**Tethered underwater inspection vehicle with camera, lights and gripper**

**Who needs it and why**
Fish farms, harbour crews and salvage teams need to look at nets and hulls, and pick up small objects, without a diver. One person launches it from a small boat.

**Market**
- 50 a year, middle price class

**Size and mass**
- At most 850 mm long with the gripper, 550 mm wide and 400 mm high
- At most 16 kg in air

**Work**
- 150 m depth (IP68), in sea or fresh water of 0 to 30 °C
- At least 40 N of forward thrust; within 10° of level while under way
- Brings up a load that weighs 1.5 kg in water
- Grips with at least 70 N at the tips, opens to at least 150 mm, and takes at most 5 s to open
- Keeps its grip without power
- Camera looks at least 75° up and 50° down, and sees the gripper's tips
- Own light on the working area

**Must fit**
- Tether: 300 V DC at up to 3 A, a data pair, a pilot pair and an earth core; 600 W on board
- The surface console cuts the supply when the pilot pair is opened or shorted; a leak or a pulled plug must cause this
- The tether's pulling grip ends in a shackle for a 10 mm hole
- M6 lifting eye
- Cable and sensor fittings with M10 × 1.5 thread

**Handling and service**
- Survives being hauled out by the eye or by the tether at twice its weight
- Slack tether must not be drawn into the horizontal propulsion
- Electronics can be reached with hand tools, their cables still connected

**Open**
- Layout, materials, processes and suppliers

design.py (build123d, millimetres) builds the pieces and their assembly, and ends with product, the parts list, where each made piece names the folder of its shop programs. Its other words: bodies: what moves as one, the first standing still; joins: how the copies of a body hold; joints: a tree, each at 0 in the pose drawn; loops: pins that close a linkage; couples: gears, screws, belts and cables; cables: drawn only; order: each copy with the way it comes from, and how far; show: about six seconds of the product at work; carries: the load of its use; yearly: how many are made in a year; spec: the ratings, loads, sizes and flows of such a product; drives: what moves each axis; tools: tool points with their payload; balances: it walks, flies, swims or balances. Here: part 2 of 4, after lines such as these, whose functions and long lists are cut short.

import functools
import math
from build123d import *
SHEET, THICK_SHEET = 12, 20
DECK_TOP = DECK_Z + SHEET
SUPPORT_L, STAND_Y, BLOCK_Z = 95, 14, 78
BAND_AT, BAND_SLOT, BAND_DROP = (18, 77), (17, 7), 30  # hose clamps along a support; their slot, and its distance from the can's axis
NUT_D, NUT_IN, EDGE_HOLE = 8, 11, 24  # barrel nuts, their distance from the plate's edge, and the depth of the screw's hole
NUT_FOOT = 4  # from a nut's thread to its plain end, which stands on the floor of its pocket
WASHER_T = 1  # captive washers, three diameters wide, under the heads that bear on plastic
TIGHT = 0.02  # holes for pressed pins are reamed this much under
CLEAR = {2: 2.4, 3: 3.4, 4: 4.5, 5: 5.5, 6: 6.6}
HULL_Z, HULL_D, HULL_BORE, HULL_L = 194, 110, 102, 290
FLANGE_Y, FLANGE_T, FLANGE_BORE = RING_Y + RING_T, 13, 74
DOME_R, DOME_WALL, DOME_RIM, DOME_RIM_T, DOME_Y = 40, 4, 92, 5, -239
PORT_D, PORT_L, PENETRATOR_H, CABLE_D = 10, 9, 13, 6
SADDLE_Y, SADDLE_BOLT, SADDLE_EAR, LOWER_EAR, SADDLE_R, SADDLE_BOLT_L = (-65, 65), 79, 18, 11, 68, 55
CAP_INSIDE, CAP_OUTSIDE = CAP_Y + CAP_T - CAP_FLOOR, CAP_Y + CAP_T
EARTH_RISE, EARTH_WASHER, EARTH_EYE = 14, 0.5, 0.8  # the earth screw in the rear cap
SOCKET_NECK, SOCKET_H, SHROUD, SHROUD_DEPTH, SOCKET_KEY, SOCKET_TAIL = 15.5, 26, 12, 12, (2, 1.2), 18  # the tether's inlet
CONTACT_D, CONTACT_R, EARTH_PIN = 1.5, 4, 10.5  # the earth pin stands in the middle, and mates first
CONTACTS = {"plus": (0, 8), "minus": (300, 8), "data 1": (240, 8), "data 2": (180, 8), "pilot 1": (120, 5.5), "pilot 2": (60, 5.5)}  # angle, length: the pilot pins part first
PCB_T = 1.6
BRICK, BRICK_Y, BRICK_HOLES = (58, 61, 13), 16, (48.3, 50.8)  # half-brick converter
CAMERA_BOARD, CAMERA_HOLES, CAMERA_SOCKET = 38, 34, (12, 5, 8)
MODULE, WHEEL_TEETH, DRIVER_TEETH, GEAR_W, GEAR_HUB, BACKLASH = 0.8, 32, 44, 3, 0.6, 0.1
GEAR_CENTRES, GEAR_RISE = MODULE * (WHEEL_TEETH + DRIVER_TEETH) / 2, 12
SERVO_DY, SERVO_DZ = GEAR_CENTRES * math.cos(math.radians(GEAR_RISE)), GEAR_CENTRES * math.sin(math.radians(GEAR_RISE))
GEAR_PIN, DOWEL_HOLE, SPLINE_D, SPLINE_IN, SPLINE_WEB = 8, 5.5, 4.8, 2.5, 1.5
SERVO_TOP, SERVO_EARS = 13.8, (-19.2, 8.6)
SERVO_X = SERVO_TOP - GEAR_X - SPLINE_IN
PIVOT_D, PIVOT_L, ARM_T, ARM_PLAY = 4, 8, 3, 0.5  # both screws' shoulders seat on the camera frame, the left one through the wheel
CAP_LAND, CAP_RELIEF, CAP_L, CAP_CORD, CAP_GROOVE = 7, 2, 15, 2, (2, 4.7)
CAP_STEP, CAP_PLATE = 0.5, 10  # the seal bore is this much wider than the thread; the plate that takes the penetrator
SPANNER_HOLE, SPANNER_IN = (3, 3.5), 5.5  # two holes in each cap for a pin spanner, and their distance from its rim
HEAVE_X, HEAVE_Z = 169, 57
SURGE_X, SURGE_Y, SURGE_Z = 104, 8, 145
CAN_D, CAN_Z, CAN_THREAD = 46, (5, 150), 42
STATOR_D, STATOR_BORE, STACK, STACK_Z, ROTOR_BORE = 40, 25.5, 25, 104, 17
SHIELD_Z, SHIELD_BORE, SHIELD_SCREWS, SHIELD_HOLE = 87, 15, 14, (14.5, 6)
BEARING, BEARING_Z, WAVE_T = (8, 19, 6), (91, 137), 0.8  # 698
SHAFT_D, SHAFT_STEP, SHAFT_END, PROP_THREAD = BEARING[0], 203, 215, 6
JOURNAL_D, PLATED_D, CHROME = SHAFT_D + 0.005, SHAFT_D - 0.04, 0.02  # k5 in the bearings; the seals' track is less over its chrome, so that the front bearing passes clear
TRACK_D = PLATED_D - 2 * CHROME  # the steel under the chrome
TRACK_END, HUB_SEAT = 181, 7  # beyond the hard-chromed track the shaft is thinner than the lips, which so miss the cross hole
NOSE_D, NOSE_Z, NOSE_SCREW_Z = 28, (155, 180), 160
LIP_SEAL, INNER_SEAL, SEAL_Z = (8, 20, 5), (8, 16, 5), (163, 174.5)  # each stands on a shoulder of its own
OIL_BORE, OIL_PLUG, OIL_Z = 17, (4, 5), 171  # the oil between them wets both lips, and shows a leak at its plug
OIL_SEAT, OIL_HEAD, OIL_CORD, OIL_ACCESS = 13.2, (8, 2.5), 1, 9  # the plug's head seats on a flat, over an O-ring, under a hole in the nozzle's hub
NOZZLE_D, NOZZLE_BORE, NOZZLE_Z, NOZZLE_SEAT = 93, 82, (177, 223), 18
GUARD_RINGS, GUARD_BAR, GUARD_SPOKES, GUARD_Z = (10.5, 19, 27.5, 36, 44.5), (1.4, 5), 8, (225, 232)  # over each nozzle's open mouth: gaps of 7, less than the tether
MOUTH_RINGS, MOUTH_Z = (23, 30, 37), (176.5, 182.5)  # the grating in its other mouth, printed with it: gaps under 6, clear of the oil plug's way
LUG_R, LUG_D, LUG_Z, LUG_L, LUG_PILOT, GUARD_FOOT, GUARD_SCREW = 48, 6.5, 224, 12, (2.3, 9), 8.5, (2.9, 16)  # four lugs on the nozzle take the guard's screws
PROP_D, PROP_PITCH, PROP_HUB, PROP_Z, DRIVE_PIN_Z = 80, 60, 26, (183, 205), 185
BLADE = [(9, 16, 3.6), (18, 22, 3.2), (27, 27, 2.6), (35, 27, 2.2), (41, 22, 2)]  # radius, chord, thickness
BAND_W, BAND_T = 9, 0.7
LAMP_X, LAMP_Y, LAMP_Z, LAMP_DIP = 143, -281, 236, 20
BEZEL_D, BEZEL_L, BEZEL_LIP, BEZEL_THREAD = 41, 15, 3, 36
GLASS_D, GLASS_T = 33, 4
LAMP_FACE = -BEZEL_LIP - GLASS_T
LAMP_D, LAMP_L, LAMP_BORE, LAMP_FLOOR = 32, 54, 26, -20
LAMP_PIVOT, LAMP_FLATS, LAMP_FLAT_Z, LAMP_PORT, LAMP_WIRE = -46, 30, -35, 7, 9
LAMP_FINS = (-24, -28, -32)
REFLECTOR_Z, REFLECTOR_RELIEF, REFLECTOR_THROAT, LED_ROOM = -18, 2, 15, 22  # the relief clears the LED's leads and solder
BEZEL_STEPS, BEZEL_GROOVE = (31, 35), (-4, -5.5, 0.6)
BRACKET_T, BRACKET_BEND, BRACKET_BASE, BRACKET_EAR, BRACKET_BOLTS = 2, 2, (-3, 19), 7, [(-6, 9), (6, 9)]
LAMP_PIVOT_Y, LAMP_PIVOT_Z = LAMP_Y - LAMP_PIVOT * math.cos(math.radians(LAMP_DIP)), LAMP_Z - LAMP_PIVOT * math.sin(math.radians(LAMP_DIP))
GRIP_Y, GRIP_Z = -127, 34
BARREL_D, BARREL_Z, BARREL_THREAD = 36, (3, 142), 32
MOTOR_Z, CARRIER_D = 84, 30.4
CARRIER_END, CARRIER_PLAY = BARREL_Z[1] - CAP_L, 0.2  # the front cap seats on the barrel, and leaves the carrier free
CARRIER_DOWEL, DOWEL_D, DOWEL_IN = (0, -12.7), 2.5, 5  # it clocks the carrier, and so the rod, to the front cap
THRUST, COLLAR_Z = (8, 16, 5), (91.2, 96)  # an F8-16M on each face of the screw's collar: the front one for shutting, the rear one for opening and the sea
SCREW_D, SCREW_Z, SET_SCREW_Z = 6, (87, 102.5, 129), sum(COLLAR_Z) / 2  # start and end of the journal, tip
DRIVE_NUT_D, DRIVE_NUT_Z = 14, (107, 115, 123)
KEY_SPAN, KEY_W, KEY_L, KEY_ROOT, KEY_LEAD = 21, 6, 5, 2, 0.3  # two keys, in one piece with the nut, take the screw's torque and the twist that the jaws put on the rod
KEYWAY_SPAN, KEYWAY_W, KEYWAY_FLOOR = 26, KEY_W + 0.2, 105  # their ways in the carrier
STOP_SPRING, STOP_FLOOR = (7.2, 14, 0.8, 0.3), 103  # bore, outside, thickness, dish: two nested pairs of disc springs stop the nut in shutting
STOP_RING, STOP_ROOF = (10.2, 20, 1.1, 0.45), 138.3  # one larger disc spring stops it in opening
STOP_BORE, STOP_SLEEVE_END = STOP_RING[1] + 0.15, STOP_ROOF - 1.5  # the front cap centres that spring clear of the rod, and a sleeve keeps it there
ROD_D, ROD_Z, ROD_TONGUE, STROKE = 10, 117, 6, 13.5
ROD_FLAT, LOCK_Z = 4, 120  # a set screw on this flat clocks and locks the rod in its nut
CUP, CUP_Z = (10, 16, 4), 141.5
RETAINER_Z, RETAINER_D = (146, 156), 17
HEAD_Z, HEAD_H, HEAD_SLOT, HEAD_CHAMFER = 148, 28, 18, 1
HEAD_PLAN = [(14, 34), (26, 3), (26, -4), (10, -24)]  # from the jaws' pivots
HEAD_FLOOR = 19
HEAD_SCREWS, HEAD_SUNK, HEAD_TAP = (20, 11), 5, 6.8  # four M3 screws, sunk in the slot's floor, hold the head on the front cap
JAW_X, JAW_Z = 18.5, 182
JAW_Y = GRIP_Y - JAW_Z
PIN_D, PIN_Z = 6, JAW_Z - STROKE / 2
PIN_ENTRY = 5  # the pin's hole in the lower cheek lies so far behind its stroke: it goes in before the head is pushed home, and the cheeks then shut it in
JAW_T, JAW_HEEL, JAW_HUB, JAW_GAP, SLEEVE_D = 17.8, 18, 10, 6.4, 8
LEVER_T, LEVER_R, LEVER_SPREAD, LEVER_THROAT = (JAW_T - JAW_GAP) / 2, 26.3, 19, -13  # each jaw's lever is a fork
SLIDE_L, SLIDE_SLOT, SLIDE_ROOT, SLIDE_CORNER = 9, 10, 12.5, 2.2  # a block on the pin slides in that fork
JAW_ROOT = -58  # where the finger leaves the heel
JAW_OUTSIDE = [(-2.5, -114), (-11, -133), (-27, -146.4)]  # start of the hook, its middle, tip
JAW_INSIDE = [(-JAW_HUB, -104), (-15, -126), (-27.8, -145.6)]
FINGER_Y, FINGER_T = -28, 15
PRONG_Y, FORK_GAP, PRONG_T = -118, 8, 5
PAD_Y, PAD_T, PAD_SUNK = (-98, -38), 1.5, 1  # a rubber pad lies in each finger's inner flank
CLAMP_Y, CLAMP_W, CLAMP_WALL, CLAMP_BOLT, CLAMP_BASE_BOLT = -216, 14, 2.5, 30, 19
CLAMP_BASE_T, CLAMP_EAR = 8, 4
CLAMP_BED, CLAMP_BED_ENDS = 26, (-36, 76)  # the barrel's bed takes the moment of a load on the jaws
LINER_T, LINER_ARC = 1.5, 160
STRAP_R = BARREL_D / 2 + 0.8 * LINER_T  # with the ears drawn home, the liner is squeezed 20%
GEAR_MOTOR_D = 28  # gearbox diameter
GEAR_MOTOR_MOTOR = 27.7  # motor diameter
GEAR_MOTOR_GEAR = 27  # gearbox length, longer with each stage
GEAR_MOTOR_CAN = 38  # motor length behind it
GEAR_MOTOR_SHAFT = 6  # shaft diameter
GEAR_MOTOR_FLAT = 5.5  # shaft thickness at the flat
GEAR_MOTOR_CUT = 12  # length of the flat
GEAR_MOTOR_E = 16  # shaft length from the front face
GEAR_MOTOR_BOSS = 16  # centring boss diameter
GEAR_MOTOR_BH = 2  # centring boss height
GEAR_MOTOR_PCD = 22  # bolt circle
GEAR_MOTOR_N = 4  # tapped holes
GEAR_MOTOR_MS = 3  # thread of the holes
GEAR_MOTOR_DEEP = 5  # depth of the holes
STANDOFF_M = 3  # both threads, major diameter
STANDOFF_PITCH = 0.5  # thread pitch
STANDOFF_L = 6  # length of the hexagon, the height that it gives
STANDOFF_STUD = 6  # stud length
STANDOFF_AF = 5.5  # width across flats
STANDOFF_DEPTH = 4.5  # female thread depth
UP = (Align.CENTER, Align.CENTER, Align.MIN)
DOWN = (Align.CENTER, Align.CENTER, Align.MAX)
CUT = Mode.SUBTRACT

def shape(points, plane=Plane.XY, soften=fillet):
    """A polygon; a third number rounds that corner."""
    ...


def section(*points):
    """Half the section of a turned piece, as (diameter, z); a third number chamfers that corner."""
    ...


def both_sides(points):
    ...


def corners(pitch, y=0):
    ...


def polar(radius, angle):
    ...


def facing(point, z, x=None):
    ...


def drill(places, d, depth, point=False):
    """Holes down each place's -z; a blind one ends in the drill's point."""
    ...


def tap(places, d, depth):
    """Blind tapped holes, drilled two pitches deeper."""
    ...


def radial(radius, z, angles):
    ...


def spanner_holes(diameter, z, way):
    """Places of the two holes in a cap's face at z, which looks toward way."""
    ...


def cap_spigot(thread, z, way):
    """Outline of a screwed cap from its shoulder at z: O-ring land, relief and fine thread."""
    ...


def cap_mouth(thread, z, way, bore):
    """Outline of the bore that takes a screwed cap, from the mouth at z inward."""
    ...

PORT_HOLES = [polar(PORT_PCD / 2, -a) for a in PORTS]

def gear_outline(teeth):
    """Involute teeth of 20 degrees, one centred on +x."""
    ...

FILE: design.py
WHEEL_PIN = polar(GEAR_PIN, GEAR_RISE - 90)


def make_tilt_wheel():
    with BuildPart() as wheel:
        extrude(gear_outline(WHEEL_TEETH), GEAR_W)
        Cylinder(GEAR_PIN + 3, GEAR_HUB, align=DOWN)
        drill([(0, 0, GEAR_W)], PIVOT_D, GEAR_W + GEAR_HUB)
        drill([(*WHEEL_PIN, GEAR_W)], 2 - TIGHT, GEAR_W + GEAR_HUB)
    return wheel.part


def make_servo_gear():
    with BuildPart() as gear:
        extrude(gear_outline(DRIVER_TEETH), GEAR_W)
        Cylinder(5, SPLINE_IN + SPLINE_WEB, align=UP)
        Cylinder(SPLINE_D / 2 - 0.04, SPLINE_IN, align=UP, mode=CUT)  # the servo's 21-tooth spline bites into it
        Cylinder(1.1, SPLINE_IN + SPLINE_WEB, align=UP, mode=CUT)
    return gear.part


# ================================================================ thruster
STATOR_SEAT = STATOR_D + 0.05
SHIELD_FACE, JOURNAL_END = (z + BEARING[2] for z in BEARING_Z)
OIL_FLOOR, OIL_PORT, OIL_FLAT_Z = SEAL_Z[0] + INNER_SEAL[2], radial(OIL_SEAT, OIL_Z, (90,)), OIL_Z - OIL_ACCESS / 2
OIL_GROOVE = (OIL_PLUG[0] + 2.6 * OIL_CORD, 0.78 * OIL_CORD)
LUGS = [polar(LUG_R, 45 + 90 * k) for k in range(4)]
NOSE_TAP = 5.8
ROTOR_Z = (STACK_Z - 2, STACK_Z + STACK + 2)


def make_motor_can():
    rib = [(STATOR_SEAT, SHIELD_Z), (STATOR_D - 3, SHIELD_Z), (STATOR_D - 3, SHIELD_Z - 3), (STATOR_D, SHIELD_Z - 3)]  # the shield seats on it
    with BuildPart() as can:
        revolve(section((CAN_D, CAN_Z[0], 0.3), (CAN_D, CAN_Z[1], 0.3), *cap_mouth(CAN_THREAD, CAN_Z[1], -1, STATOR_SEAT), *rib, *cap_mouth(CAN_THREAD, CAN_Z[0], 1, STATOR_D)[::-1]), Axis.Z)
    return can.part


def end_cap(diameter, flange, thread, edge):
    """A screwed cap with a penetrator's port in its middle."""
    hollow = thread - 8
    with BuildPart() as cap:
        revolve(section((PORT_D, 0), (diameter, 0, edge), (diameter, flange, 0.3), *cap_spigot(thread, flange, 1), (hollow, flange + CAP_L, 0.5), (hollow, CAP_PLATE), (PORT_D, CAP_PLATE)), Axis.Z)
        drill(spanner_holes(diameter, 0, -1), *SPANNER_HOLE, point=True)
    return cap.part


def make_tail_cap():
    return end_cap(CAN_D, CAN_Z[0], CAN_THREAD, 2)


def make_nose_cap():
    seat = JOURNAL_END + WAVE_T
    bore = [(BEARING[1], CAN_Z[1] - CAP_L, 0.5), (BEARING[1], seat), (15, seat), (15, seat + 1), (9, seat + 1), (9, SEAL_Z[0]), (INNER_SEAL[1], SEAL_Z[0]),
            (INNER_SEAL[1], OIL_FLOOR), (OIL_BORE, OIL_FLOOR + 0.8), (OIL_BORE, SEAL_Z[1]), (LIP_SEAL[1], SEAL_Z[1]), (LIP_SEAL[1], NOSE_Z[1], 0.5)]
    with BuildPart() as cap:
        revolve(section((NOSE_D, NOSE_Z[1], 1), (NOSE_D, NOSE_Z[0]), (CAN_D, NOSE_Z[0], 0.3), (CAN_D, CAN_Z[1], 0.3), *cap_spigot(CAN_THREAD, CAN_Z[1], -1), *bore), Axis.Z)
        tap(radial(NOSE_D / 2, NOSE_SCREW_Z, (0, 180)), 3, NOSE_TAP)
        with Locations((0, OIL_SEAT, OIL_FLAT_Z)):
            Box(NOSE_D, NOSE_D, NOSE_Z[1] - OIL_FLAT_Z, align=(Align.CENTER, Align.MIN, Align.MIN), mode=CUT)
        drill(OIL_PORT, OIL_PLUG[0], OIL_SEAT)
        drill(spanner_holes(CAN_D, NOSE_Z[0], 1), *SPANNER_HOLE, point=True)
    return cap.part


def make_bearing_shield():
    """Its bearing seats solid, and takes the 74 N with which the sea pushes the shaft in at 150 m."""
    floor, skirt = BEARING_Z[0], STATOR_D - 2.2
    with BuildPart() as shield:
        revolve(section((SHIELD_BORE, SHIELD_Z), (STATOR_D, SHIELD_Z, 0.5), (STATOR_D, STACK_Z), (skirt, STACK_Z), (skirt, SHIELD_FACE), (BEARING[1], SHIELD_FACE, 0.5), (BEARING[1], floor), (SHIELD_BORE, floor)), Axis.Z)
        drill([(s * SHIELD_SCREWS, 0, SHIELD_FACE) for s in (-1, 1)], 3, SHIELD_FACE - SHIELD_Z)
        drill([(0, SHIELD_HOLE[0], SHIELD_FACE)], SHIELD_HOLE[1], SHIELD_FACE - SHIELD_Z)
    return shield.part


def make_propeller_shaft():
    step, seat, collar, relief = 11, ROTOR_BORE - 0.03, 19.5, PROP_THREAD - 1.5
    with BuildPart() as shaft:
        revolve(section((0, BEARING_Z[0]), (JOURNAL_D, BEARING_Z[0], 0.5), (JOURNAL_D, SHIELD_FACE), (step, SHIELD_FACE), (step, ROTOR_Z[0] - 2), (collar, ROTOR_Z[0] - 2, 0.3), (collar, ROTOR_Z[0], 0.3),
                        (seat, ROTOR_Z[0]), (seat, ROTOR_Z[1], 0.5), (step, ROTOR_Z[1]), (step, BEARING_Z[1]), (JOURNAL_D, BEARING_Z[1]), (JOURNAL_D, JOURNAL_END), (TRACK_D, JOURNAL_END + 1),
                        (TRACK_D, TRACK_END), (HUB_SEAT, TRACK_END + 1.5), (HUB_SEAT, SHAFT_STEP, (HUB_SEAT - PROP_THREAD) / 2), (relief, SHAFT_STEP), (relief, SHAFT_STEP + 2), (PROP_THREAD, SHAFT_STEP + 2), (PROP_THREAD, SHAFT_END, 0.7), (0, SHAFT_END)), Axis.Z)
        drill(radial(HUB_SEAT / 2, DRIVE_PIN_Z, (0,)), 3.1, HUB_SEAT)  # the pin slides in, and the propeller shuts it in
    return shaft.part


def make_nozzle():
    """The duct, with a bell at each end so that it pushes alike both ways, on four swept arms and a hub that fairs the nose cap."""
    (inlet, outlet), inner, outer, hub = NOZZLE_Z, NOZZLE_BORE / 2, NOZZLE_D / 2, NOSE_D / 2 + 0.15
    with BuildPart() as nozzle:
        with BuildSketch(Plane.XY.offset(LUG_Z)):
            with PolarLocations(LUG_R - LUG_D / 2, len(LUGS), 45):
                SlotCenterToCenter(LUG_D, LUG_D)
        extrude(amount=-LUG_L)
        with Locations((0, 0, LUG_Z)):
            Cone(inner + 1.5, inner + 3.5, LUG_L, align=DOWN, mode=CUT)  # the lugs end inside the duct's wall
        with BuildSketch(Plane.XZ):
            with BuildLine():
                Line((inner, inlet + 12), (inner, outlet - 12))
                Line((inner + 2.8, inlet + 16), (inner + 2.8, outlet - 16))
                for end, s in ((inlet, 1), (outlet, -1)):
                    TangentArc((inner + 2.8, end + 16 * s), (outer, end + 2 * s), tangent=(0, -s))
                    ThreePointArc((outer, end + 2 * s), (outer - 1.7, end), (outer - 3.7, end + 1.5 * s))
                    TangentArc((inner, end + 12 * s), (outer - 3.7, end + 1.5 * s), tangent=(0, -s))
            make_face()
            with BuildLine():
                Polyline((hub + 2, NOSE_Z[1]), (hub, NOSE_Z[1]), (hub, NOSE_Z[0] + 0.8), (hub + 0.8, NOSE_Z[0]), (CAN_D / 2, NOSE_Z[0]), (CAN_D / 2, NOSE_Z[0] + 1.5))
                TangentArc((hub + 2, NOSE_Z[1]), (CAN_D / 2, NOSE_Z[0] + 1.5), tangent=(0.1, -1))
            make_face()
        revolve(axis=Axis.Z)
        with BuildSketch(Plane.YZ.offset(hub + 1)):
            with Locations((0, inlet - 9)):
                Ellipse(2, 8)
        with BuildSketch(Plane.YZ.offset(outer - 2.2)):
            with Locations((0, inlet + 4.5)):
                Ellipse(1.7, 3.5)
        arm = loft(mode=Mode.PRIVATE)
        with PolarLocations(0, 4, 45):
            add(arm)
        middle = sum(MOUTH_Z) / 2
        with BuildSketch(Plane.XZ):  # the grating's rings
            with Locations(*[(radius, middle) for radius in MOUTH_RINGS]):
                SlotOverall(GUARD_BAR[1], GUARD_BAR[0], rotation=90)
        revolve(axis=Axis.Z)
        with BuildSketch(Plane.YZ.offset(hub + 1.2)):  # its spokes, between the arms
            with Locations((0, middle)):
                SlotOverall(MOUTH_Z[1] - MOUTH_Z[0], GUARD_BAR[0] + 0.2, rotation=90)
        spoke = extrude(amount=outer - hub - 3.7, mode=Mode.PRIVATE)
        with PolarLocations(0, 4):
            add(spoke)
        drill(radial(CAN_D / 2, NOSE_SCREW_Z, (0, 180)), 6.4, CAN_D / 2 - NOZZLE_SEAT)
        drill(radial(CAN_D / 2, NOSE_SCREW_Z, (0, 180)), CLEAR[3], CAN_D / 2)
        drill(radial(CAN_D / 2, OIL_Z, (90,)), OIL_ACCESS, CAN_D / 2)
        with BuildSketch(Plane.XY.offset(NOSE_Z[0])):  # the hub slides on over the oil plug's head
            with Locations((0, OIL_SEAT)):
                RectangleRounded(OIL_ACCESS - 0.4, 2 * OIL_HEAD[1] + 0.6, 1.5)
        extrude(amount=OIL_Z - NOSE_Z[0], mode=CUT)
        drill([(*p, LUG_Z) for p in LUGS], *LUG_PILOT)
    return nozzle.part


def make_guard():
    """Rings on spokes, rounded to the flow. They keep slack tether and fingers out of the propeller."""
    (front, rear), (thickness, depth) = GUARD_Z, GUARD_BAR
    middle = (front + rear) / 2
    with BuildPart() as guard:
        with BuildSketch(Plane.XZ):
            with Locations(*[(radius, middle) for radius in GUARD_RINGS]):
                SlotOverall(depth, thickness, rotation=90)
        revolve(axis=Axis.Z)
        with BuildSketch(Plane.YZ.offset(GUARD_RINGS[0] - thickness)) as blade:
            with Locations((0, middle)):
                SlotOverall(rear - front, thickness + 0.2, rotation=90)
        spoke = extrude(blade.sketch, GUARD_RINGS[-1] - GUARD_RINGS[0] + 2 * thickness, mode=Mode.PRIVATE)
        with PolarLocations(0, GUARD_SPOKES):
            add(spoke)
        with Locations((0, 0, middle)):
            Cylinder(GUARD_RINGS[0], thickness)  # the middle lies behind the propeller's hub, and is shut
        with Locations(*[(*p, LUG_Z) for p in LUGS]):
            Cylinder(LUG_D / 2, GUARD_FOOT, align=UP)
        drill([(*p, LUG_Z + GUARD_FOOT) for p in LUGS], GUARD_SCREW[0] + 0.3, GUARD_FOOT)
    return guard.part


def make_right_propeller():
    middle = sum(PROP_Z) / 2 + 1
    with BuildPart() as propeller:
        for radius, chord, thickness in BLADE:
            with BuildSketch(Plane(origin=(radius, 0, middle), x_dir=(0, 2 * math.pi * radius, PROP_PITCH), z_dir=(1, 0, 0))):
                with BuildLine():
                    ThreePointArc((chord / 2, 0.45), (0, thickness / 2), (-chord / 2, 0.45))
                    Line((-chord / 2, 0.45), (-chord / 2, -0.45))
                    ThreePointArc((-chord / 2, -0.45), (0, -thickness / 2), (chord / 2, -0.45))
                    Line((chord / 2, -0.45), (chord / 2, 0.45))
                make_face()
        blade = loft(mode=Mode.PRIVATE)
        with PolarLocations(0, 3):
            add(blade)
        revolve(section((0, PROP_Z[0]), (PROP_HUB, PROP_Z[0], 0.5), (PROP_HUB, PROP_Z[1], 2), (0, PROP_Z[1])), Axis.Z)
        with Locations((0, 0, middle)):
            Cylinder(PROP_D / 2, PROP_D, mode=Mode.INTERSECT)
        drill([(0, 0, PROP_Z[1])], HUB_SEAT + 0.25, PROP_Z[1] - PROP_Z[0])
        with BuildSketch(Plane.YZ):  # the drive pin's slot
            with Locations((0, DRIVE_PIN_Z + 1.5)):
                Rectangle(3.3, 8, align=(Align.CENTER, Align.MAX))
        extrude(amount=8.5, both=True, mode=CUT)
    return propeller.part


def make_left_propeller():
    with BuildPart() as propeller:
        add(mirror(make_right_propeller(), Plane.XZ, mode=Mode.PRIVATE))
    return propeller.part


# ================================================================ lamp
LAMP_TAP, PORT_TAP = 4.8, 11.5
LAMP_SEAL = (LAMP_BORE + 5, 0.78 * CAP_CORD)


def make_lamp_body():
    fins = [p for z in LAMP_FINS for p in ((LAMP_D, z + 2), (LAMP_D - 5, z + 2), (LAMP_D - 5, z), (LAMP_D, z))]
    room = [(0, LAMP_FLOOR), (LED_ROOM, LAMP_FLOOR), (LED_ROOM, REFLECTOR_Z), (LAMP_BORE, REFLECTOR_Z), (LAMP_BORE, LAMP_FACE - LAMP_SEAL[1]), (LAMP_SEAL[0], LAMP_FACE - LAMP_SEAL[1]), (LAMP_SEAL[0], LAMP_FACE)]
    with BuildPart() as body:
        revolve(section(*room, (BEZEL_THREAD, LAMP_FACE, 0.7), (BEZEL_THREAD, -BEZEL_L, 0.7), (LAMP_D, -BEZEL_L), *fins, (LAMP_D, -LAMP_L, 0.5), (0, -LAMP_L)), Axis.Z)
        with Locations(*[(s * (LAMP_FLATS / 2 + 2), 0, LAMP_FLAT_Z) for s in (-1, 1)]):
            Box(4, LAMP_D, LAMP_L, align=DOWN, mode=CUT)
        tap(radial(LAMP_FLATS / 2, LAMP_PIVOT, (0, 180)), 3, LAMP_TAP)
        tap([facing((0, -LAMP_PORT, -LAMP_L), (0, 0, -1))], PORT_D, PORT_TAP)
        drill([(0, -LAMP_WIRE, LAMP_FLOOR)], 3.5, LAMP_L + LAMP_FLOOR - PORT_TAP)
    return body.part


def make_lamp_bezel():
    seat, relief, (start, end, depth) = GLASS_D + 0.4, BEZEL_THREAD + 0.3, BEZEL_GROOVE
    rings = [(d, z - BEZEL_LIP) for k, d in enumerate(BEZEL_STEPS, 1) for z in (k, k + 1)]
    groove = [(BEZEL_D, start), (BEZEL_D - 2 * depth, start), (BEZEL_D - 2 * depth, end), (BEZEL_D, end)]
    with BuildPart() as bezel:
        revolve(section((LAMP_BORE + 1, -BEZEL_LIP), (LAMP_BORE + 1, 1 - BEZEL_LIP), *rings, (BEZEL_D, 0, 1), *groove, (BEZEL_D, -BEZEL_L, 0.5), (BEZEL_THREAD, -BEZEL_L),
                        (BEZEL_THREAD, LAMP_FACE - 1), (relief, LAMP_FACE - 1), (relief, LAMP_FACE + 1), (seat, LAMP_FACE + 1), (seat, -BEZEL_LIP)), Axis.Z)
    return bezel.part


def make_reflector():
    under, top = REFLECTOR_Z + REFLECTOR_RELIEF, LAMP_FACE - 0.15
    with BuildPart() as reflector:
        revolve(section((REFLECTOR_THROAT, under), (LED_ROOM, under), (LED_ROOM, REFLECTOR_Z), (LAMP_BORE - 0.1, REFLECTOR_Z, 0.5), (LAMP_BORE - 0.1, top), (LAMP_BORE - 2, top), (REFLECTOR_THROAT, under + 0.5)), Axis.Z)
    return reflector.part


BRACKET_H = LAMP_PIVOT_Z - DECK_TOP
BRACKET_SIDE = [(BRACKET_BASE[0], 0), (BRACKET_BASE[1], 0), (BRACKET_BASE[1], 12, 4), (BRACKET_EAR - 2, BRACKET_H + BRACKET_EAR, 6), (-BRACKET_EAR, BRACKET_H + BRACKET_EAR, 6), (-BRACKET_EAR, 18, 4), (BRACKET_BASE[0], 10, 4)]


def make_lamp_bracket():
    """The origin lies on the deck, under the lamp's pivot."""
    top, inside = BRACKET_H + BRACKET_EAR, LAMP_FLATS / 2
    half = [(inside + BRACKET_T, 0, BRACKET_BEND + BRACKET_T), (inside + BRACKET_T, top), (inside, top), (inside, BRACKET_T, BRACKET_BEND)]
    with BuildPart() as bracket:
        extrude(shape(both_sides(half), Plane.XZ), 2 * BRACKET_BASE[1], both=True)
        extrude(shape(BRACKET_SIDE, Plane.YZ), LAMP_FLATS, both=True, mode=Mode.INTERSECT)
        drill([facing((LAMP_FLATS, 0, BRACKET_H), (1, 0, 0))], CLEAR[3], 2 * LAMP_FLATS)
        drill([(*p, BRACKET_T) for p in BRACKET_BOLTS], CLEAR[3], BRACKET_T)
    return bracket.part


# ================================================================ gripper
CARRIER_SEAT, CARRIER_SCREW_Z = COLLAR_Z[1] + THRUST[2], MOTOR_Z + 21
MOTOR_SCREWS = [polar(GEAR_MOTOR_PCD / 2, 45 + 90 * k) for k in range(4)]
SHAFT_HOLE = (6.02, MOTOR_Z + GEAR_MOTOR_E + 0.6)


def make_gripper_barrel():
    seat, bore = CARRIER_D + 0.1, 28.6
    with BuildPart() as barrel:
        revolve(section((BARREL_D, BARREL_Z[0], 0.3), (BARREL_D, BARREL_Z[1], 0.3), *cap_mouth(BARREL_THREAD, BARREL_Z[1], -1, seat), (seat, MOTOR_Z - CARRIER_PLAY), (bore, MOTOR_Z - CARRIER_PLAY, 0.3),
                        *cap_mouth(BARREL_THREAD, BARREL_Z[0], 1, bore)[::-1]), Axis.Z)
    return barrel.part


def make_gripper_rear_cap():
    return end_cap(BARREL_D, BARREL_Z[0], BARREL_THREAD, 1)


def make_gripper_front_cap():
    bore = [(STOP_BORE, CARRIER_END, 0.5), (STOP_BORE, STOP_ROOF), (ROD_D + 0.3, STOP_ROOF), (ROD_D + 0.3, CUP_Z), (CUP[1], CUP_Z), (CUP[1], HEAD_Z, 0.5)]
    with BuildPart() as cap:
        revolve(section((BARREL_D, HEAD_Z, 3), (BARREL_D, BARREL_Z[1], 0.3), *cap_spigot(BARREL_THREAD, BARREL_Z[1], -1), *bore), Axis.Z)
        tap([(*p, HEAD_Z) for p in corners(HEAD_SCREWS)], 3, HEAD_TAP)
        drill([facing((*CARRIER_DOWEL, CARRIER_END), (0, 0, -1))], DOWEL_D - TIGHT, DOWEL_IN + 0.5, point=True)
    return cap.part


STOP_SLEEVE = (DRIVE_NUT_D + 0.5, STOP_BORE + 0.08)


def make_stop_sleeve():
    """Pressed flush into the front cap, behind the disc spring; the nut runs into it in opening."""
    bore, outside = STOP_SLEEVE
    with BuildPart() as sleeve:
        revolve(section((bore, CARRIER_END, 0.5), (outside, CARRIER_END), (outside, STOP_SLEEVE_END, 0.5), (bore, STOP_SLEEVE_END)), Axis.Z)
    return sleeve.part


def make_seal_retainer():
    """A plastic bush, shut in by the head: it keeps the rod seal in, guides the rod, and centres the head on the cap."""
    (start, end), spigot, bore = RETAINER_Z, CUP[1] - 0.05, ROD_D + 0.08
    with BuildPart() as retainer:
        revolve(section((bore, start, 0.5), (spigot, start, 0.4), (spigot, HEAD_Z), (RETAINER_D - 0.05, HEAD_Z), (RETAINER_D - 0.05, end, 0.5), (bore, end, 0.3)), Axis.Z)
    return retainer.part


def make_screw_carrier():
    """It holds the gear motor and the thrust bearings, and guides the nut."""
    pilot, guide = THRUST[1] + 0.1, DRIVE_NUT_D + 0.3
    with BuildPart() as carrier:
        revolve(section((pilot, MOTOR_Z, 0.3), (CARRIER_D, MOTOR_Z, 0.4), (CARRIER_D, CARRIER_END, 0.4), (guide, CARRIER_END, 0.3), (guide, STOP_FLOOR), (9, STOP_FLOOR), (9, CARRIER_SEAT), (pilot, CARRIER_SEAT)), Axis.Z)
        drill([(*p, CARRIER_END) for p in MOTOR_SCREWS], 6, CARRIER_END - CARRIER_SCREW_Z)
        drill([(*p, CARRIER_END) for p in MOTOR_SCREWS], CLEAR[3], CARRIER_END - MOTOR_Z)
        with BuildSketch(Plane.XY.offset(KEYWAY_FLOOR)) as ways:
            Circle(guide / 2)
            SlotOverall(KEYWAY_SPAN, KEYWAY_W)
            fillet([v for v in ways.vertices() if v.Y and abs(v.X) < guide / 2], KEY_ROOT)
        extrude(amount=CARRIER_END - KEYWAY_FLOOR, mode=CUT)
        drill(radial(CARRIER_D / 2, SET_SCREW_Z, (0,)), 4, CARRIER_D / 2)  # for the set screw's key
        drill([(*CARRIER_DOWEL, CARRIER_END)], DOWEL_D + 0.1, DOWEL_IN, point=True)
    return carrier.part


def make_lead_screw():
    (start, journal, tip), hub, relief = SCREW_Z, THRUST[1] - 1, SCREW_D - 1.4
    with BuildPart() as screw:
        revolve(section((0, start), (THRUST[0], start, 0.3), (THRUST[0], COLLAR_Z[0]), (hub, COLLAR_Z[0], 0.3), (hub, COLLAR_Z[1], 0.3), (THRUST[0], COLLAR_Z[1]), (THRUST[0], journal, 0.5),
                        (relief, journal), (relief, journal + 2), (SCREW_D, journal + 2), (SCREW_D, tip, 0.7), (0, tip)), Axis.Z)
        drill([facing((0, 0, start), (0, 0, -1))], SHAFT_HOLE[0], SHAFT_HOLE[1] - start)
        drill(radial(hub / 2, SET_SCREW_Z, (0,)), 3, hub / 2)
    return screw.part


def make_drive_nut():
    start, middle, end = DRIVE_NUT_Z
    with BuildPart() as nut:
        revolve(section((SCREW_D, start), (DRIVE_NUT_D, start), (DRIVE_NUT_D, end, 0.5), (ROD_D, end), (ROD_D, middle + 1.5), (ROD_D - 1, middle + 1.5), (ROD_D - 1, middle), (SCREW_D, middle)), Axis.Z)
        with BuildSketch(Plane.XY.offset(start)) as keys:
            Circle(KEY_SPAN / 2)
            Rectangle(2 * KEY_SPAN, KEY_W, mode=Mode.INTERSECT)
            Circle(DRIVE_NUT_D / 2)
            fillet([v for v in keys.vertices() if v.Y and abs(v.X) < DRIVE_NUT_D / 2], KEY_ROOT)
            Circle(SCREW_D / 2, mode=CUT)
        extrude(amount=KEY_L)
        chamfer(nut.faces().sort_by(Axis.Z)[0].outer_wire().edges(), KEY_LEAD)
        drill(radial(DRIVE_NUT_D / 2, LOCK_Z, (90,)), 3, DRIVE_NUT_D / 2)
    return nut.part


ROD_END, TONGUE_Z, ROD_HOLE = PIN_Z + 8, PIN_Z - 19, (SCREW_D + 0.3, SCREW_Z[2] + 1.5)


def make_push_rod():
    neck = DRIVE_NUT_Z[2]
    with BuildPart() as rod:
        revolve(section((0, ROD_Z), (ROD_D, ROD_Z, 0.7), (ROD_D, neck), (ROD_D - 1.4, neck), (ROD_D - 1.4, neck + 2), (ROD_D, neck + 2), (ROD_D, ROD_END, 1.5), (0, ROD_END)), Axis.Z)
        drill([facing((0, 0, ROD_Z), (0, 0, -1))], ROD_HOLE[0], ROD_HOLE[1] - ROD_Z, point=True)
        with Locations(*[(0, s * (ROD_TONGUE + ROD_D) / 2, TONGUE_Z) for s in (-1, 1)]):
            Box(2 * ROD_D, ROD_D, ROD_END - TONGUE_Z, align=UP, mode=CUT)
        with Locations((0, ROD_FLAT + ROD_D / 2, ROD_Z)):
            Box(ROD_D, ROD_D, neck - ROD_Z, align=UP, mode=CUT)
        drill(radial(ROD_D / 2, PIN_Z, (90,)), PIN_D, ROD_D)
    return rod.part


PIN_DRAW = (3, 5)  # the thread by which the pin is drawn


def make_jaw_pin():
    """As long as the jaws are thick, so that the head's two cheeks shut it in."""
    with BuildPart() as part:
        revolve(section((0, 0), (PIN_D - 0.05, 0, 0.3), (PIN_D - 0.05, JAW_T, 0.3), (0, JAW_T)), Axis.Z)
        tap([facing((0, 0, 0), (0, 0, -1))], *PIN_DRAW)
    return part.part


def make_slide_block():
    """Water-lubricated laminate, its layers flat: a full grip presses it with 22 MPa on the pin and 19 on the fork."""
    with BuildPart() as slide:
        with BuildSketch():
            RectangleRounded(SLIDE_L, SLIDE_SLOT - 0.1, 1)
            Circle(PIN_D / 2, mode=CUT)
        extrude(amount=LEVER_T)
    return slide.part


HEAD_SOCKET = RETAINER_Z[1] - HEAD_Z + 0.1

def make_gripper_head():
    """The origin lies between the jaws' pivots; the barrel is at +y."""
    rear = facing((0, HEAD_PLAN[0][1], 0), (0, 1, 0))
    with BuildPart() as head:
        extrude(shape(both_sides([(*p, 3) for p in HEAD_PLAN])), HEAD_H / 2, both=True)
        chamfer(head.edges().group_by(Axis.Z)[0] + head.edges().group_by(Axis.Z)[-1], HEAD_CHAMFER)
        with Locations((0, HEAD_FLOOR, 0)):
            Box(4 * JAW_X, 4 * JAW_X, HEAD_SLOT, align=(Align.CENTER, Align.MAX, Align.CENTER), mode=CUT)
        drill([(s * JAW_X, 0, HEAD_H / 2) for s in (-1, 1)], 5.1, HEAD_H)
        drill([(0, JAW_Z - PIN_Z + PIN_ENTRY, 0)], PIN_D + 0.2, HEAD_H / 2)  # the pin's way in
        drill([rear], RETAINER_D, HEAD_SOCKET)
        drill([rear], ROD_D + 0.5, HEAD_PLAN[0][1])
        screws = [facing((x, HEAD_FLOOR, z), (0, -1, 0)) for x, z in corners(HEAD_SCREWS)]
        drill(screws, CLEAR[3], HEAD_PLAN[0][1])
        drill(screws, 6, HEAD_SUNK)
    return head.part


PIN_REACH, PIN_ANGLE = math.hypot(JAW_X, STROKE / 2), 180 - math.degrees(math.atan2(STROKE / 2, JAW_X))
JAW_SWING = 2 * (180 - PIN_ANGLE)


def jaw_plan(lever):
    """The right jaw about its pivot, with or without the lever that reaches the rod's pin."""
    heel, root, throat = (0, JAW_HEEL), polar(JAW_HEEL, JAW_ROOT), (-JAW_HUB, LEVER_THROAT)
    inner = [polar(LEVER_R, PIN_ANGLE + s * LEVER_SPREAD) for s in (-1, 0, 1)] if lever else [polar(JAW_HUB, a) for a in (146, 165, 180)]
    with BuildSketch() as plan:
        with BuildLine():
            Line(JAW_OUTSIDE[0], root)
            ThreePointArc(root, (JAW_HEEL, 0), heel)
            Line(heel, inner[0])
            ThreePointArc(*inner)
            Polyline(inner[2], throat, JAW_INSIDE[0])
            ThreePointArc(*JAW_INSIDE)
            Line(JAW_INSIDE[-1], JAW_OUTSIDE[-1])
            ThreePointArc(*JAW_OUTSIDE[::-1])
        make_face()
        for corner in [root] + [throat] * lever:
            fillet(plan.vertices().sort_by_distance((*corner, 0))[0], 3.5)
        with Locations((PAD_SUNK - JAW_HUB - 3.5, sum(PAD_Y) / 2)):
            SlotCenterToCenter(PAD_Y[1] - PAD_Y[0], 7, rotation=90, mode=CUT)  # the pad's seat
    return plan.sketch


def jaw_blank():
    """A jaw whose lever lies in the lowest of its three layers."""
    with BuildPart() as jaw:
        extrude(jaw_plan(False), JAW_T / 2, dir=(0, 0, 1), both=True)
        extrude(jaw_plan(True).moved(Pos(0, 0, -JAW_T / 2)), LEVER_T, dir=(0, 0, 1))
        with BuildSketch():
            Circle(SLEEVE_D / 2)
            with Locations(polar(LEVER_R, PIN_ANGLE)):
                RectangleRounded(2 * (LEVER_R - SLIDE_ROOT), SLIDE_SLOT, SLIDE_CORNER, rotation=PIN_ANGLE)
        extrude(amount=JAW_T, both=True, mode=CUT)
    return jaw.part


def thin_jaw(y, thickness):
    """Takes both faces of a jaw down, from y to the tip."""
    with Locations(*[(0, y, s * (thickness + JAW_T) / 2) for s in (-1, 1)]):
        Box(80, 160, JAW_T, align=(Align.CENTER, Align.MAX, Align.CENTER), mode=CUT)


def make_forked_jaw():
    with BuildPart() as jaw:
        add(jaw_blank())
        thin_jaw(FINGER_Y, FINGER_T)
        with Locations((0, PRONG_Y, 0)):
            Box(80, 40, FORK_GAP, align=(Align.CENTER, Align.MAX, Align.CENTER), mode=CUT)
    return jaw.part


def make_single_jaw():
    """It is fitted upside down, and its one prong passes between the other jaw's two."""
    with BuildPart() as jaw:
        add(jaw_blank())
        thin_jaw(FINGER_Y, FINGER_T)
        thin_jaw(PRONG_Y, PRONG_T)
    return jaw.part


def make_pivot_sleeve():
    with BuildPart() as sleeve:
        revolve(section((5.1, 0), (SLEEVE_D - 0.06, 0, 0.3), (SLEEVE_D - 0.06, HEAD_SLOT, 0.3), (5.1, HEAD_SLOT)), Axis.Z)
    return sleeve.part


CLAMP_FOOT = SHEET + CLAMP_BASE_T - GRIP_Z


def make_clamp_base():
    """The origin lies on the barrel's axis, which runs along y."""
    front, rear = CLAMP_BED_ENDS
    with BuildPart() as base:
        with BuildSketch(Plane.XY.offset(SHEET - GRIP_Z)) as plan:
            SlotCenterToCenter(2 * CLAMP_BOLT, CLAMP_W)
            with Locations((0, (front + rear) / 2)):
                Rectangle(CLAMP_BED, rear - front)
            fillet(plan.vertices().filter_by(lambda v: abs(abs(v.X) - CLAMP_BED / 2) < 0.01 and abs(v.Y) < CLAMP_W), 5.5)
        extrude(amount=CLAMP_BASE_T)
        drill([facing((0, rear, 0), (0, 1, 0))], BARREL_D, rear - front)
        drill([(s * CLAMP_BOLT, 0, 0) for s in (-1, 1)], 5, GRIP_Z)
        drill([(s * CLAMP_BASE_BOLT, 0, 0) for s in (-1, 1)], 4, GRIP_Z)
    return base.part


def make_clamp_strap():
    outer = STRAP_R + CLAMP_WALL
    ear = [(CLAMP_BOLT + CLAMP_W, CLAMP_FOOT), (CLAMP_BOLT + CLAMP_W, CLAMP_FOOT + CLAMP_EAR), (outer, CLAMP_FOOT + CLAMP_EAR, 3.2), (outer, 0)]
    with BuildPart() as strap:
        with BuildSketch(Plane.XZ):
            add(shape(both_sides(ear)))
            with BuildLine():
                ThreePointArc((outer, 0), (0, outer), (-outer, 0))
                Line((-outer, 0), (outer, 0))
            make_face()
            with Locations((0, -outer)):
                SlotCenterToCenter(2 * outer, 2 * STRAP_R, rotation=90, mode=CUT)
        extrude(amount=CLAMP_W / 2, both=True)
        with BuildSketch():
            SlotCenterToCenter(2 * CLAMP_BOLT, CLAMP_W)
            with Locations((CLAMP_BOLT, 0), (-CLAMP_BOLT, 0)):
                Circle(CLEAR[5] / 2, mode=CUT)
        extrude(amount=BARREL_D, both=True, mode=Mode.INTERSECT)
    return strap.part


# ================================================================ bought parts
def screw(d, length, head, height, dome=0.0, key=0.0):
    """A machine screw; dome rounds its head, key is the size of its hexagon socket (none: a cross recess)."""
    with BuildPart() as part:
        revolve(section((0, -length), (d, -length, 0.12 * d), (d, 0), (head, 0), (head, height, dome or 0.1 * d), (0, height)), Axis.Z)
        with BuildSketch(Plane.XY.offset(height)):
            if key:
                RegularPolygon(key / 2, 6, major_radius=False)
            else:
                Rectangle(0.45 * head, 0.1 * head)
                Rectangle(0.1 * head, 0.45 * head)
        extrude(amount=-0.55 * height, mode=CUT)
    return part.part


def cap_screw(d, length):
    return screw(d, length, {3: 5.5, 4: 7, 5: 8.5}[d], d, key={3: 2.5, 4: 3, 5: 4}[d])


def button_screw(d, length):
    return screw(d, length, 1.9 * d, 0.55 * d, 0.45 * d, {3: 2, 4: 2.5, 5: 3}[d])


def washer_screw(d, length):
    """A button screw with its captive washer, whose underside lies on z = 0."""
    with BuildPart() as part:
        add(button_screw(d, length).moved(Pos(0, 0, WASHER_T)))
        Cylinder(1.5 * d, WASHER_T, align=UP)
    return part.part


def pan_screw(d, length):
    head, height = {2: (4, 1.6), 2.2: (4.2, 1.8), 2.9: (5.5, 2.4), 3: (5.6, 2.4), 5: (9.5, 3.7)}[d]
    return screw(d, length, head, height, 0.5 * height)


def hexagon(flats, height):
    with BuildPart() as part:
        with BuildSketch():
            RegularPolygon(flats / 2, 6, major_radius=False)
        extrude(amount=height)
    return part.part


def nut(d):
    flats, height, whole = {2: (4, 1.6, 1.6), 3: (5.5, 2.4, 4), 4: (7, 3.2, 5), 5: (8, 4.7, 6.2), 6: (10, 5.2, 7)}[d]
    with BuildPart() as part:
        add(hexagon(flats, height))
        Cylinder(0.47 * flats, whole, align=UP)
        Cylinder(d / 2, whole, align=UP, mode=CUT)
    return part.part


def ring(bore, outside, height):
    with BuildPart() as part:
        Cylinder(outside / 2, height, align=UP)
        Cylinder(bore / 2, height, align=UP, mode=CUT)
    return part.part


def pin(d, length):
    with BuildPart() as part:
        revolve(section((0, 0), (d, 0, 0.1 * d), (d, length, 0.1 * d), (0, length)), Axis.Z)
    return part.part


def make_oil_plug():
    with BuildPart() as plug:
        add(screw(*OIL_PLUG, *OIL_HEAD, dome=1.2, key=2.5))
        add(ring(OIL_PLUG[0], *OIL_GROOVE), mode=CUT)
    return plug.part


def disc_spring(bore, outside, thickness, dish):
    with BuildPart() as disc:
        revolve(section((bore, dish), (outside, 0), (outside, thickness), (bore, dish + thickness)), Axis.Z)
    return disc.part


def block(*sizes):
    with BuildPart() as part:
        Box(*sizes, align=UP)
    return part.part


def make_clamp_liner():
    with BuildPart() as liner:
        with BuildSketch(Plane.XY):
            with Locations((STRAP_R - LINER_T / 2, 0)):
                Rectangle(LINER_T, CLAMP_W)
        revolve(axis=Axis.Y, revolution_arc=LINER_ARC)
    return liner.part


def o_ring(bore, cord):
    with BuildPart() as part:
        Torus((bore + cord) / 2, cord / 2)
    return part.part


def make_saddle_bolt():
    with BuildPart() as bolt:
        add(hexagon(8, 3.5))
        revolve(section((0, -SADDLE_BOLT_L), (5, -SADDLE_BOLT_L, 0.6), (5, 0), (0, 0)), Axis.Z)
    return bolt.part


def set_screw(d, length):
    with BuildPart() as part:
        revolve(section((0, -length), (d, -length, 0.12 * d), (d, 0, 0.12 * d), (0, 0)), Axis.Z)
        add(hexagon(d / 2, d / 2).moved(Pos(0, 0, -d / 2)), mode=CUT)
    return part.part


def barrel_nut(sheet):
    """Its slotted end lies flush with the sheet's face, and its thread in the sheet's middle."""
    length = sheet / 2 + NUT_FOOT
    with BuildPart() as barrel:
        revolve(section((0, -length), (NUT_D, -length, 0.5), (NUT_D, 0, 0.5), (0, 0)), Axis.Z)
        drill([facing((NUT_D, 0, -sheet / 2), (1, 0, 0))], 4, 2 * NUT_D)
        Box(2 * NUT_D, 1.2, 2.4, mode=CUT)
    return barrel.part


def make_eye_bolt():
    outer, inner, height, collar = 28, 16, 31, 16
    with BuildPart() as bolt:
        revolve(section((0, -13), (6, -13, 0.6), (6, 0), (collar, 0), (collar, 3), (4, 7), (0, 7)), Axis.Z)
        with Locations(Location((0, 0, height - outer / 2), (0, 90, 0))):
            Torus((outer + inner) / 4, (outer - inner) / 4)
    return bolt.part


def port_fitting(neck, height, bore):
    """An M10 fitting with a hexagon, and a groove for its O-ring under it."""
    with BuildPart() as part:
        add(hexagon(16, 6))
        revolve(section((0, -PORT_L), (PORT_D, -PORT_L, 0.9), (PORT_D, 3), (neck, 3), (neck, height, 1.2), (0, height)), Axis.Z)
        add(ring(PORT_D, 14.2, 1.15), mode=CUT)
        if bore:
            Cylinder(bore / 2, 4 * height, mode=CUT)
    return part.part


def make_tether_socket():
    """Its pins stand in a keyed shroud, so that the live tether ends in sunk contacts. The plug's sleeve screws onto the shroud."""
    floor = SOCKET_H - SHROUD_DEPTH
    with BuildPart() as socket:
        add(port_fitting(SOCKET_NECK, SOCKET_H, 0))
        Cylinder(4.2, SOCKET_TAIL, align=DOWN)
        drill([(0, 0, SOCKET_H)], SHROUD, SHROUD_DEPTH)
        with Locations((0, SHROUD / 2, floor)):
            Box(SOCKET_KEY[0], 2 * SOCKET_KEY[1], SHROUD_DEPTH - 0.5, align=UP)
        for (x, y), length in [((0, 0), EARTH_PIN)] + [(polar(CONTACT_R, -angle), length) for angle, length in CONTACTS.values()]:
            with Locations((x, y, floor)):
                Cylinder(CONTACT_D / 2, length, align=UP)
    return socket.part


def make_earth_terminal():
    with BuildPart() as terminal:
        Cylinder(4, EARTH_EYE, align=UP)
        with Locations((-5, 0, 0)):
            Box(8, 3.4, EARTH_EYE, align=UP)
        with Locations(facing((-7, 0, 1.9), (-1, 0, 0))):
            Cylinder(1.7, 6, align=UP)
            Cylinder(1, 6, align=UP, mode=CUT)
        drill([(0, 0, EARTH_EYE)], 4.3, EARTH_EYE)
    return terminal.part


def make_clamp_band():
    """The band passes round the can and through the support's slot, at +x."""
    corner = (BAND_DROP, THICK_SHEET / 2)
    angle = math.degrees(math.atan2(corner[1], corner[0]) + math.acos(CAN_D / 2 / math.hypot(*corner)))
    with BuildPart() as band:
        with BuildSketch():
            with BuildLine():
                ThreePointArc(polar(CAN_D / 2, angle), (-CAN_D / 2, 0), polar(CAN_D / 2, -angle))
                Polyline(polar(CAN_D / 2, -angle), (corner[0], -corner[1]), corner, polar(CAN_D / 2, angle))
            room = make_face()
            offset(amount=BAND_T)
            add(room, mode=CUT)
        extrude(amount=BAND_W / 2, both=True)
    return band.part


def make_clamp_worm():
    """The worm in its housing, with its hexagon head."""
    with BuildPart() as worm:
        with Locations((0, -CAN_D / 2 - 2.2, 0)):
            Box(14, 4, BAND_W + 3)
        with Locations(facing((-13, -CAN_D / 2 - 5.5, 0), (1, 0, 0))):
            Cylinder(2.6, 26, align=UP)
            add(hexagon(7, 5))
            with Locations((0, 0, 6)):
                Cylinder(4.2, 15, align=UP)
        Cylinder(CAN_D / 2 + BAND_T, BAND_W + 3, mode=CUT)
    return worm.part


def make_dome():
    rim, centre = -DOME_RIM_T, DOME_Y - FLANGE_Y
    with BuildPart() as dome:
        with BuildSketch(Plane.XZ):
            with BuildLine():
                inner = DOME_R - DOME_WALL
                Polyline((inner, centre), (inner, 0), (DOME_RIM / 2, 0), (DOME_RIM / 2, rim), (DOME_R, rim), (DOME_R, centre))
                for radius in (inner, DOME_R):
                    CenterArc((0, centre), radius, -90, 90)
                Line((0, centre - inner), (0, centre - DOME_R))
            make_face()
        revolve(axis=Axis.Z)
    return dome.part


def make_stator_stack():
    with BuildPart() as stack:
        add(ring(STATOR_BORE, STATOR_D, STACK))
        with PolarLocations(STATOR_BORE / 2, 12):
            Box(2.4, 1.2, STACK, align=UP, mode=CUT)  # slot mouths between the teeth
    return stack.part


def make_stator_windings():
    tall = 3.6
    with BuildPart() as windings:
        with Locations((0, 0, -tall), (0, 0, STACK)):
            add(ring(STATOR_BORE + 2.6, STATOR_D - 3.6, tall))
        with Locations((0, 0, -tall), (0, 0, STACK + tall)):
            with PolarLocations(STATOR_D / 2 - 4, 12, 15):
                Box(8, 0.8, 1.5 * tall, mode=CUT)  # between the coils
    return windings.part


def make_rotor():
    with BuildPart() as rotor:
        add(ring(ROTOR_BORE, STATOR_BORE - 0.8, ROTOR_Z[1] - ROTOR_Z[0]))
        with PolarLocations(STATOR_BORE / 2 - 0.4, 14):
            Box(4, 0.5, ROTOR_Z[1] - ROTOR_Z[0], align=UP, mode=CUT)  # between the magnets
    return rotor.part


def make_motor_driver():
    """A potted driver on its heat plate, with its capacitor."""
    with BuildPart() as driver:
        Cylinder(17.5, 2, align=DOWN)
        with Locations((0, -2, -2)):
            Box(20, 22, 9, align=DOWN)
        with Locations((0, -6, -11)):
            Cylinder(6, 22, align=DOWN)
        drill([(s * SHIELD_SCREWS, 0, 0) for s in (-1, 1)], CLEAR[3], 2)
        drill([(0, SHIELD_HOLE[0] + 1, 0)], 9, 2)
    return driver.part


def make_bearing_inner_ring():
    with BuildPart() as inner:
        add(ring(BEARING[0], 11.5, BEARING[2]))
        add(ring(10.6, 11.5, 2.1).moved(Pos(0, 0, 1.95)), mode=CUT)  # raceway
    return inner.part


def make_bearing_outer_ring():
    with BuildPart() as outer:
        add(ring(11.6, *BEARING[1:]))
        add(ring(10.7, 11.6, 2).moved(Pos(0, 0, 2)))  # the row of balls
    return outer.part


def lip_seal(shaft, bore, w):
    """With its lip and its rubber shell as they are before fitting."""
    d, outside = shaft - 0.6, bore + 0.2
    with BuildPart() as seal:
        revolve(section((d + 2, 0), (outside, 0, 0.4), (outside, w, 0.4), (outside - 2.2, w), (outside - 2.2, 2), (d + 3.6, 2), (d + 3.6, w - 0.6), (d + 2, w - 0.4), (d, w - 1.6), (d + 1.6, 2)), Axis.Z)
    return seal.part


def make_rod_seal():
    d, outside, h = CUP
    with BuildPart() as seal:
        revolve(section((d + 0.4, 0), (outside - 0.4, 0), (outside, 0.8 * h), (outside - 0.7, h), (d + 4.2, h), (d + 3, 0.55 * h), (d + 1.8, h), (d + 0.7, h), (d, 0.8 * h)), Axis.Z)
    return seal.part


def make_thrust_race():
    """The housing washer with the caged balls."""
    with BuildPart() as race:
        add(ring(THRUST[0] + 0.3, THRUST[1], 1.4).moved(Pos(0, 0, THRUST[2] - 1.4)))
        add(ring(THRUST[0] + 1, THRUST[1] - 1, THRUST[2] - 2.8).moved(Pos(0, 0, 1.4)))
    return race.part


def make_gear_motor_gearbox():
    with BuildPart() as box:
        with Locations((0, 0, -GEAR_MOTOR_GEAR / 2)):
            Cylinder(GEAR_MOTOR_D / 2, GEAR_MOTOR_GEAR)
        chamfer(box.edges(), 0.4)
        with BuildSketch(Plane.XY.offset(-GEAR_MOTOR_DEEP - 1), Plane.XY.offset(2 - GEAR_MOTOR_GEAR)):
            Circle(GEAR_MOTOR_D / 2)
            Circle(GEAR_MOTOR_D / 2 - 0.4, mode=Mode.SUBTRACT)
        extrude(amount=0.5, mode=Mode.SUBTRACT)  # joints of front cover, ring gear and motor flange
        with Locations((0, 0, GEAR_MOTOR_BH / 2)):
            Cylinder(GEAR_MOTOR_BOSS / 2, GEAR_MOTOR_BH)
        with PolarLocations(GEAR_MOTOR_PCD / 2, GEAR_MOTOR_N, 45):
            Cylinder(GEAR_MOTOR_MS / 2, 2 * GEAR_MOTOR_DEEP, mode=Mode.SUBTRACT)
        Cylinder(GEAR_MOTOR_SHAFT / 2 + 0.1, 2 * GEAR_MOTOR_DEEP, mode=Mode.SUBTRACT)
    return box.part


def make_gear_motor_motor():
    end = -GEAR_MOTOR_GEAR - GEAR_MOTOR_CAN
    with BuildPart() as motor:
        with Locations((0, 0, end + GEAR_MOTOR_CAN / 2)):
            Cylinder(GEAR_MOTOR_MOTOR / 2, GEAR_MOTOR_CAN)
        fillet(motor.edges().group_by(Axis.Z)[0], GEAR_MOTOR_MOTOR * 0.03)
        with Locations((0, 0, end + GEAR_MOTOR_CAN * 0.45)):
            Cylinder(GEAR_MOTOR_MOTOR / 2 + 0.08, GEAR_MOTOR_CAN * 0.6)  # flux ring rolled round the can
        with Locations((0, 0, end - 1)):
            Cylinder(GEAR_MOTOR_MOTOR * 0.16, 2)  # rear bearing
        with Locations((GEAR_MOTOR_MOTOR * 0.33, 0, end - 2.5), (-GEAR_MOTOR_MOTOR * 0.33, 0, end - 2.5)):
            Box(0.5, GEAR_MOTOR_MOTOR * 0.09, 7)  # terminals
    return motor.part


def make_gear_motor_shaft():
    with BuildPart() as shaft:
        with Locations((0, 0, (GEAR_MOTOR_E - GEAR_MOTOR_DEEP) / 2)):
            Cylinder(GEAR_MOTOR_SHAFT / 2, GEAR_MOTOR_E + GEAR_MOTOR_DEEP)
        chamfer(shaft.edges().group_by(Axis.Z)[-1], 0.4)
        with Locations((GEAR_MOTOR_FLAT, 0, GEAR_MOTOR_E - GEAR_MOTOR_CUT / 2)):
            Box(GEAR_MOTOR_SHAFT, GEAR_MOTOR_SHAFT, GEAR_MOTOR_CUT, mode=Mode.SUBTRACT)  # the flat
    return shaft.part


def make_servo_case():
    middle = sum(SERVO_EARS) / 2
    with BuildPart() as case:
        with Locations((middle, 0, -15.9)):
            Box(22.8, 12.2, 22.7, align=UP)
        fillet(case.edges().filter_by(Axis.Z), 0.6)
        with Locations((middle, 0, 0)):
            Box(32.3, 12.2, 2.5, align=UP)
        with Locations((0, 0, 6.8)):
            Cylinder(5.8, 4, align=UP)
        with Locations((-6.6, 0, 6.8)):
            Cylinder(2.8, 4, align=UP)
        drill([(x, 0, 2.5) for x in SERVO_EARS], 2.3, 2.5)
        drill([(0, 0, SERVO_TOP - 3)], SPLINE_D + 0.2, 2)
    return case.part


def make_servo_output():
    with BuildPart() as output:
        with Locations((0, 0, SERVO_TOP)):
            Cylinder(SPLINE_D / 2, 5, align=DOWN)
        drill([(0, 0, SERVO_TOP)], 2, 4)
    return output.part


def make_camera_module():
    """z = 0 is the board's front."""
    with BuildPart() as camera:
        Box(CAMERA_BOARD, CAMERA_BOARD, PCB_T, align=DOWN)
        Box(17, 17, 9, align=UP)
        revolve(section((0, 9), (12, 9), (12, 15), (15, 15), (15, 21, 0.6), (11, 21), (8, 19.5), (0, 20.5)), Axis.Z)
        with Locations((0, 0, -PCB_T)):
            Box(12, 12, 1.5, align=DOWN)
        drill([(*p, 0) for p in corners((CAMERA_HOLES, CAMERA_HOLES))], 2.2, PCB_T)
    return camera.part


def make_pivot_screw():
    with BuildPart() as part:
        revolve(section((0, -PIVOT_L - 7), (3, -PIVOT_L - 7, 0.4), (3, -PIVOT_L), (PIVOT_D, -PIVOT_L), (PIVOT_D, 0), (7, 0), (7, 2.5, 0.4), (0, 2.5)), Axis.Z)
        add(hexagon(2, 1.5).moved(Pos(0, 0, 1)), mode=CUT)
    return part.part


def make_standoff_standoff():
    up, down = (Align.CENTER, Align.CENTER, Align.MIN), (Align.CENTER, Align.CENTER, Align.MAX)
    with BuildPart() as standoff:
        Cylinder(0.59 * STANDOFF_AF, STANDOFF_L, align=up)
        chamfer(standoff.edges().filter_by(GeomType.CIRCLE), 0.08 * STANDOFF_AF)  # turned ends, which cut the hexagon's corners
        with BuildSketch():
            RegularPolygon(STANDOFF_AF / 2, 6, major_radius=False, rotation=30)
        extrude(amount=STANDOFF_L, mode=Mode.INTERSECT)
        with Locations((0, 0, STANDOFF_L)):
            Cylinder(STANDOFF_M / 2, STANDOFF_DEPTH, align=down, mode=Mode.SUBTRACT)  # female thread, at its major diameter
        Cylinder(STANDOFF_M / 2 - 0.65 * STANDOFF_PITCH, 1.5 * STANDOFF_PITCH, align=down)  # undercut
        with Locations((0, 0, -1.5 * STANDOFF_PITCH)):
            Cylinder(STANDOFF_M / 2, STANDOFF_STUD - 1.5 * STANDOFF_PITCH, align=down)  # stud
        chamfer(standoff.edges().group_by(Axis.Z)[0], 0.6 * STANDOFF_PITCH)
    return standoff.part


def module(holes, blocks):
    """A bought board with its tallest parts, as (x, y, width, length, height)."""
    with BuildPart() as part:
        Box(holes[0] + 6, holes[1] + 6, PCB_T, align=UP)
        for x, y, *size in blocks:
            with Locations((x, y, PCB_T)):
                Box(*size, align=UP)
        drill([(*p, PCB_T) for p in corners(holes)], 3.2, PCB_T)
    return part.part


def make_converter():
    with BuildPart() as brick:
        with BuildSketch():
            RectangleRounded(*BRICK[:2], 2)
        extrude(amount=BRICK[2])
        with Locations((0, 24, BRICK[2]), (0, -24, BRICK[2])):
            Box(30, 10, 8, align=UP)  # terminals
        drill([(*p, BRICK[2]) for p in corners(BRICK_HOLES)], CLEAR[3], BRICK[2])
    return brick.part


def make_led():
    with BuildPart() as led:
        Cylinder(10.5, 1.2, align=UP)
        Box(9.5, 9.5, 1.9, align=UP)
        drill([(0, -LAMP_WIRE - 0.5, 1.2)], 3.2, 1.2)  # notch between its solder pads
    return led.part


def make_lamp_glass():
    with BuildPart() as glass:
        Cylinder(GLASS_D / 2, GLASS_T, align=UP)
    return glass.part


# ================================================================ where each copy stands
X, Y, Z = Vector(1, 0, 0), Vector(0, 1, 0), Vector(0, 0, 1)
SIDES = (-1, 1)


def aft(y, x=0, z=HULL_Z):
    return facing((x, y, z), Y, X)


def on(frames, *places):
    """Each of the places, in each of the frames; a number is a height along z."""
    return [f * (p if isinstance(p, Location) else Pos(0, 0, p)) for f in frames for p in places]


def down(x, y, z):
    return facing((x, y, z), -Z, X)


def way(place, local=Z):
    return (place * Pos(local)).position - place.position


THRUSTERS = [Pos(s * HEAVE_X, 0, HEAVE_Z) for s in SIDES] + [aft(SURGE_Y, s * SURGE_X, SURGE_Z) for s in SIDES]
THRUSTER_NAMES = ["left heave", "right heave", "left surge", "right surge"]
HOSE_CLAMPS = [facing((s * HEAVE_X, 0, BLOCK_Z + b), s * Z, s * X) for s in SIDES for b in BAND_AT] + [facing((s * SURGE_X, STAND_Y + b, SURGE_Z), -s * Y, -Z) for s in SIDES for b in BAND_AT]
LAMPS = [Location((s * LAMP_X, LAMP_Y, LAMP_Z), (90 + LAMP_DIP, 0, 0)) for s in SIDES]
GRIPPER, HEAD = facing((0, GRIP_Y, GRIP_Z), -Y, X), Pos(0, JAW_Y, GRIP_Z)
JAWS = [HEAD * Pos(JAW_X, 0, 0), HEAD * Location((-JAW_X, 0, 0), (0, 180, 0))]
SLIDES = on(JAWS, Location((*polar(PIN_REACH, PIN_ANGLE), -JAW_T / 2), PIN_ANGLE))
THRUSTS = on([GRIPPER], COLLAR_Z[1], down(0, 0, COLLAR_Z[0]))
STOP_STACK = 4 * STOP_SPRING[2] + 2 * STOP_SPRING[3]
PIVOT, CAMERA = Pos(0, DOME_Y, HULL_Z), facing((0, DOME_Y, HULL_Z), -Y, X)
SERVO = PIVOT * facing((SERVO_X, SERVO_DY, SERVO_DZ), -X, -Z)
PORT = {name: aft(CAP_OUTSIDE) * Pos(*hole) for name, hole in zip(
    ["right heave", "right lamp", "test", "left lamp", "left heave", "left surge", "tether", "depth", "gripper", "right surge"], PORT_HOLES)}
EARTH = facing((0, CAP_INSIDE, HULL_Z + EARTH_RISE), -Y, X)
CABLE_PORTS = THRUSTER_NAMES + ["left lamp", "right lamp", "gripper"]
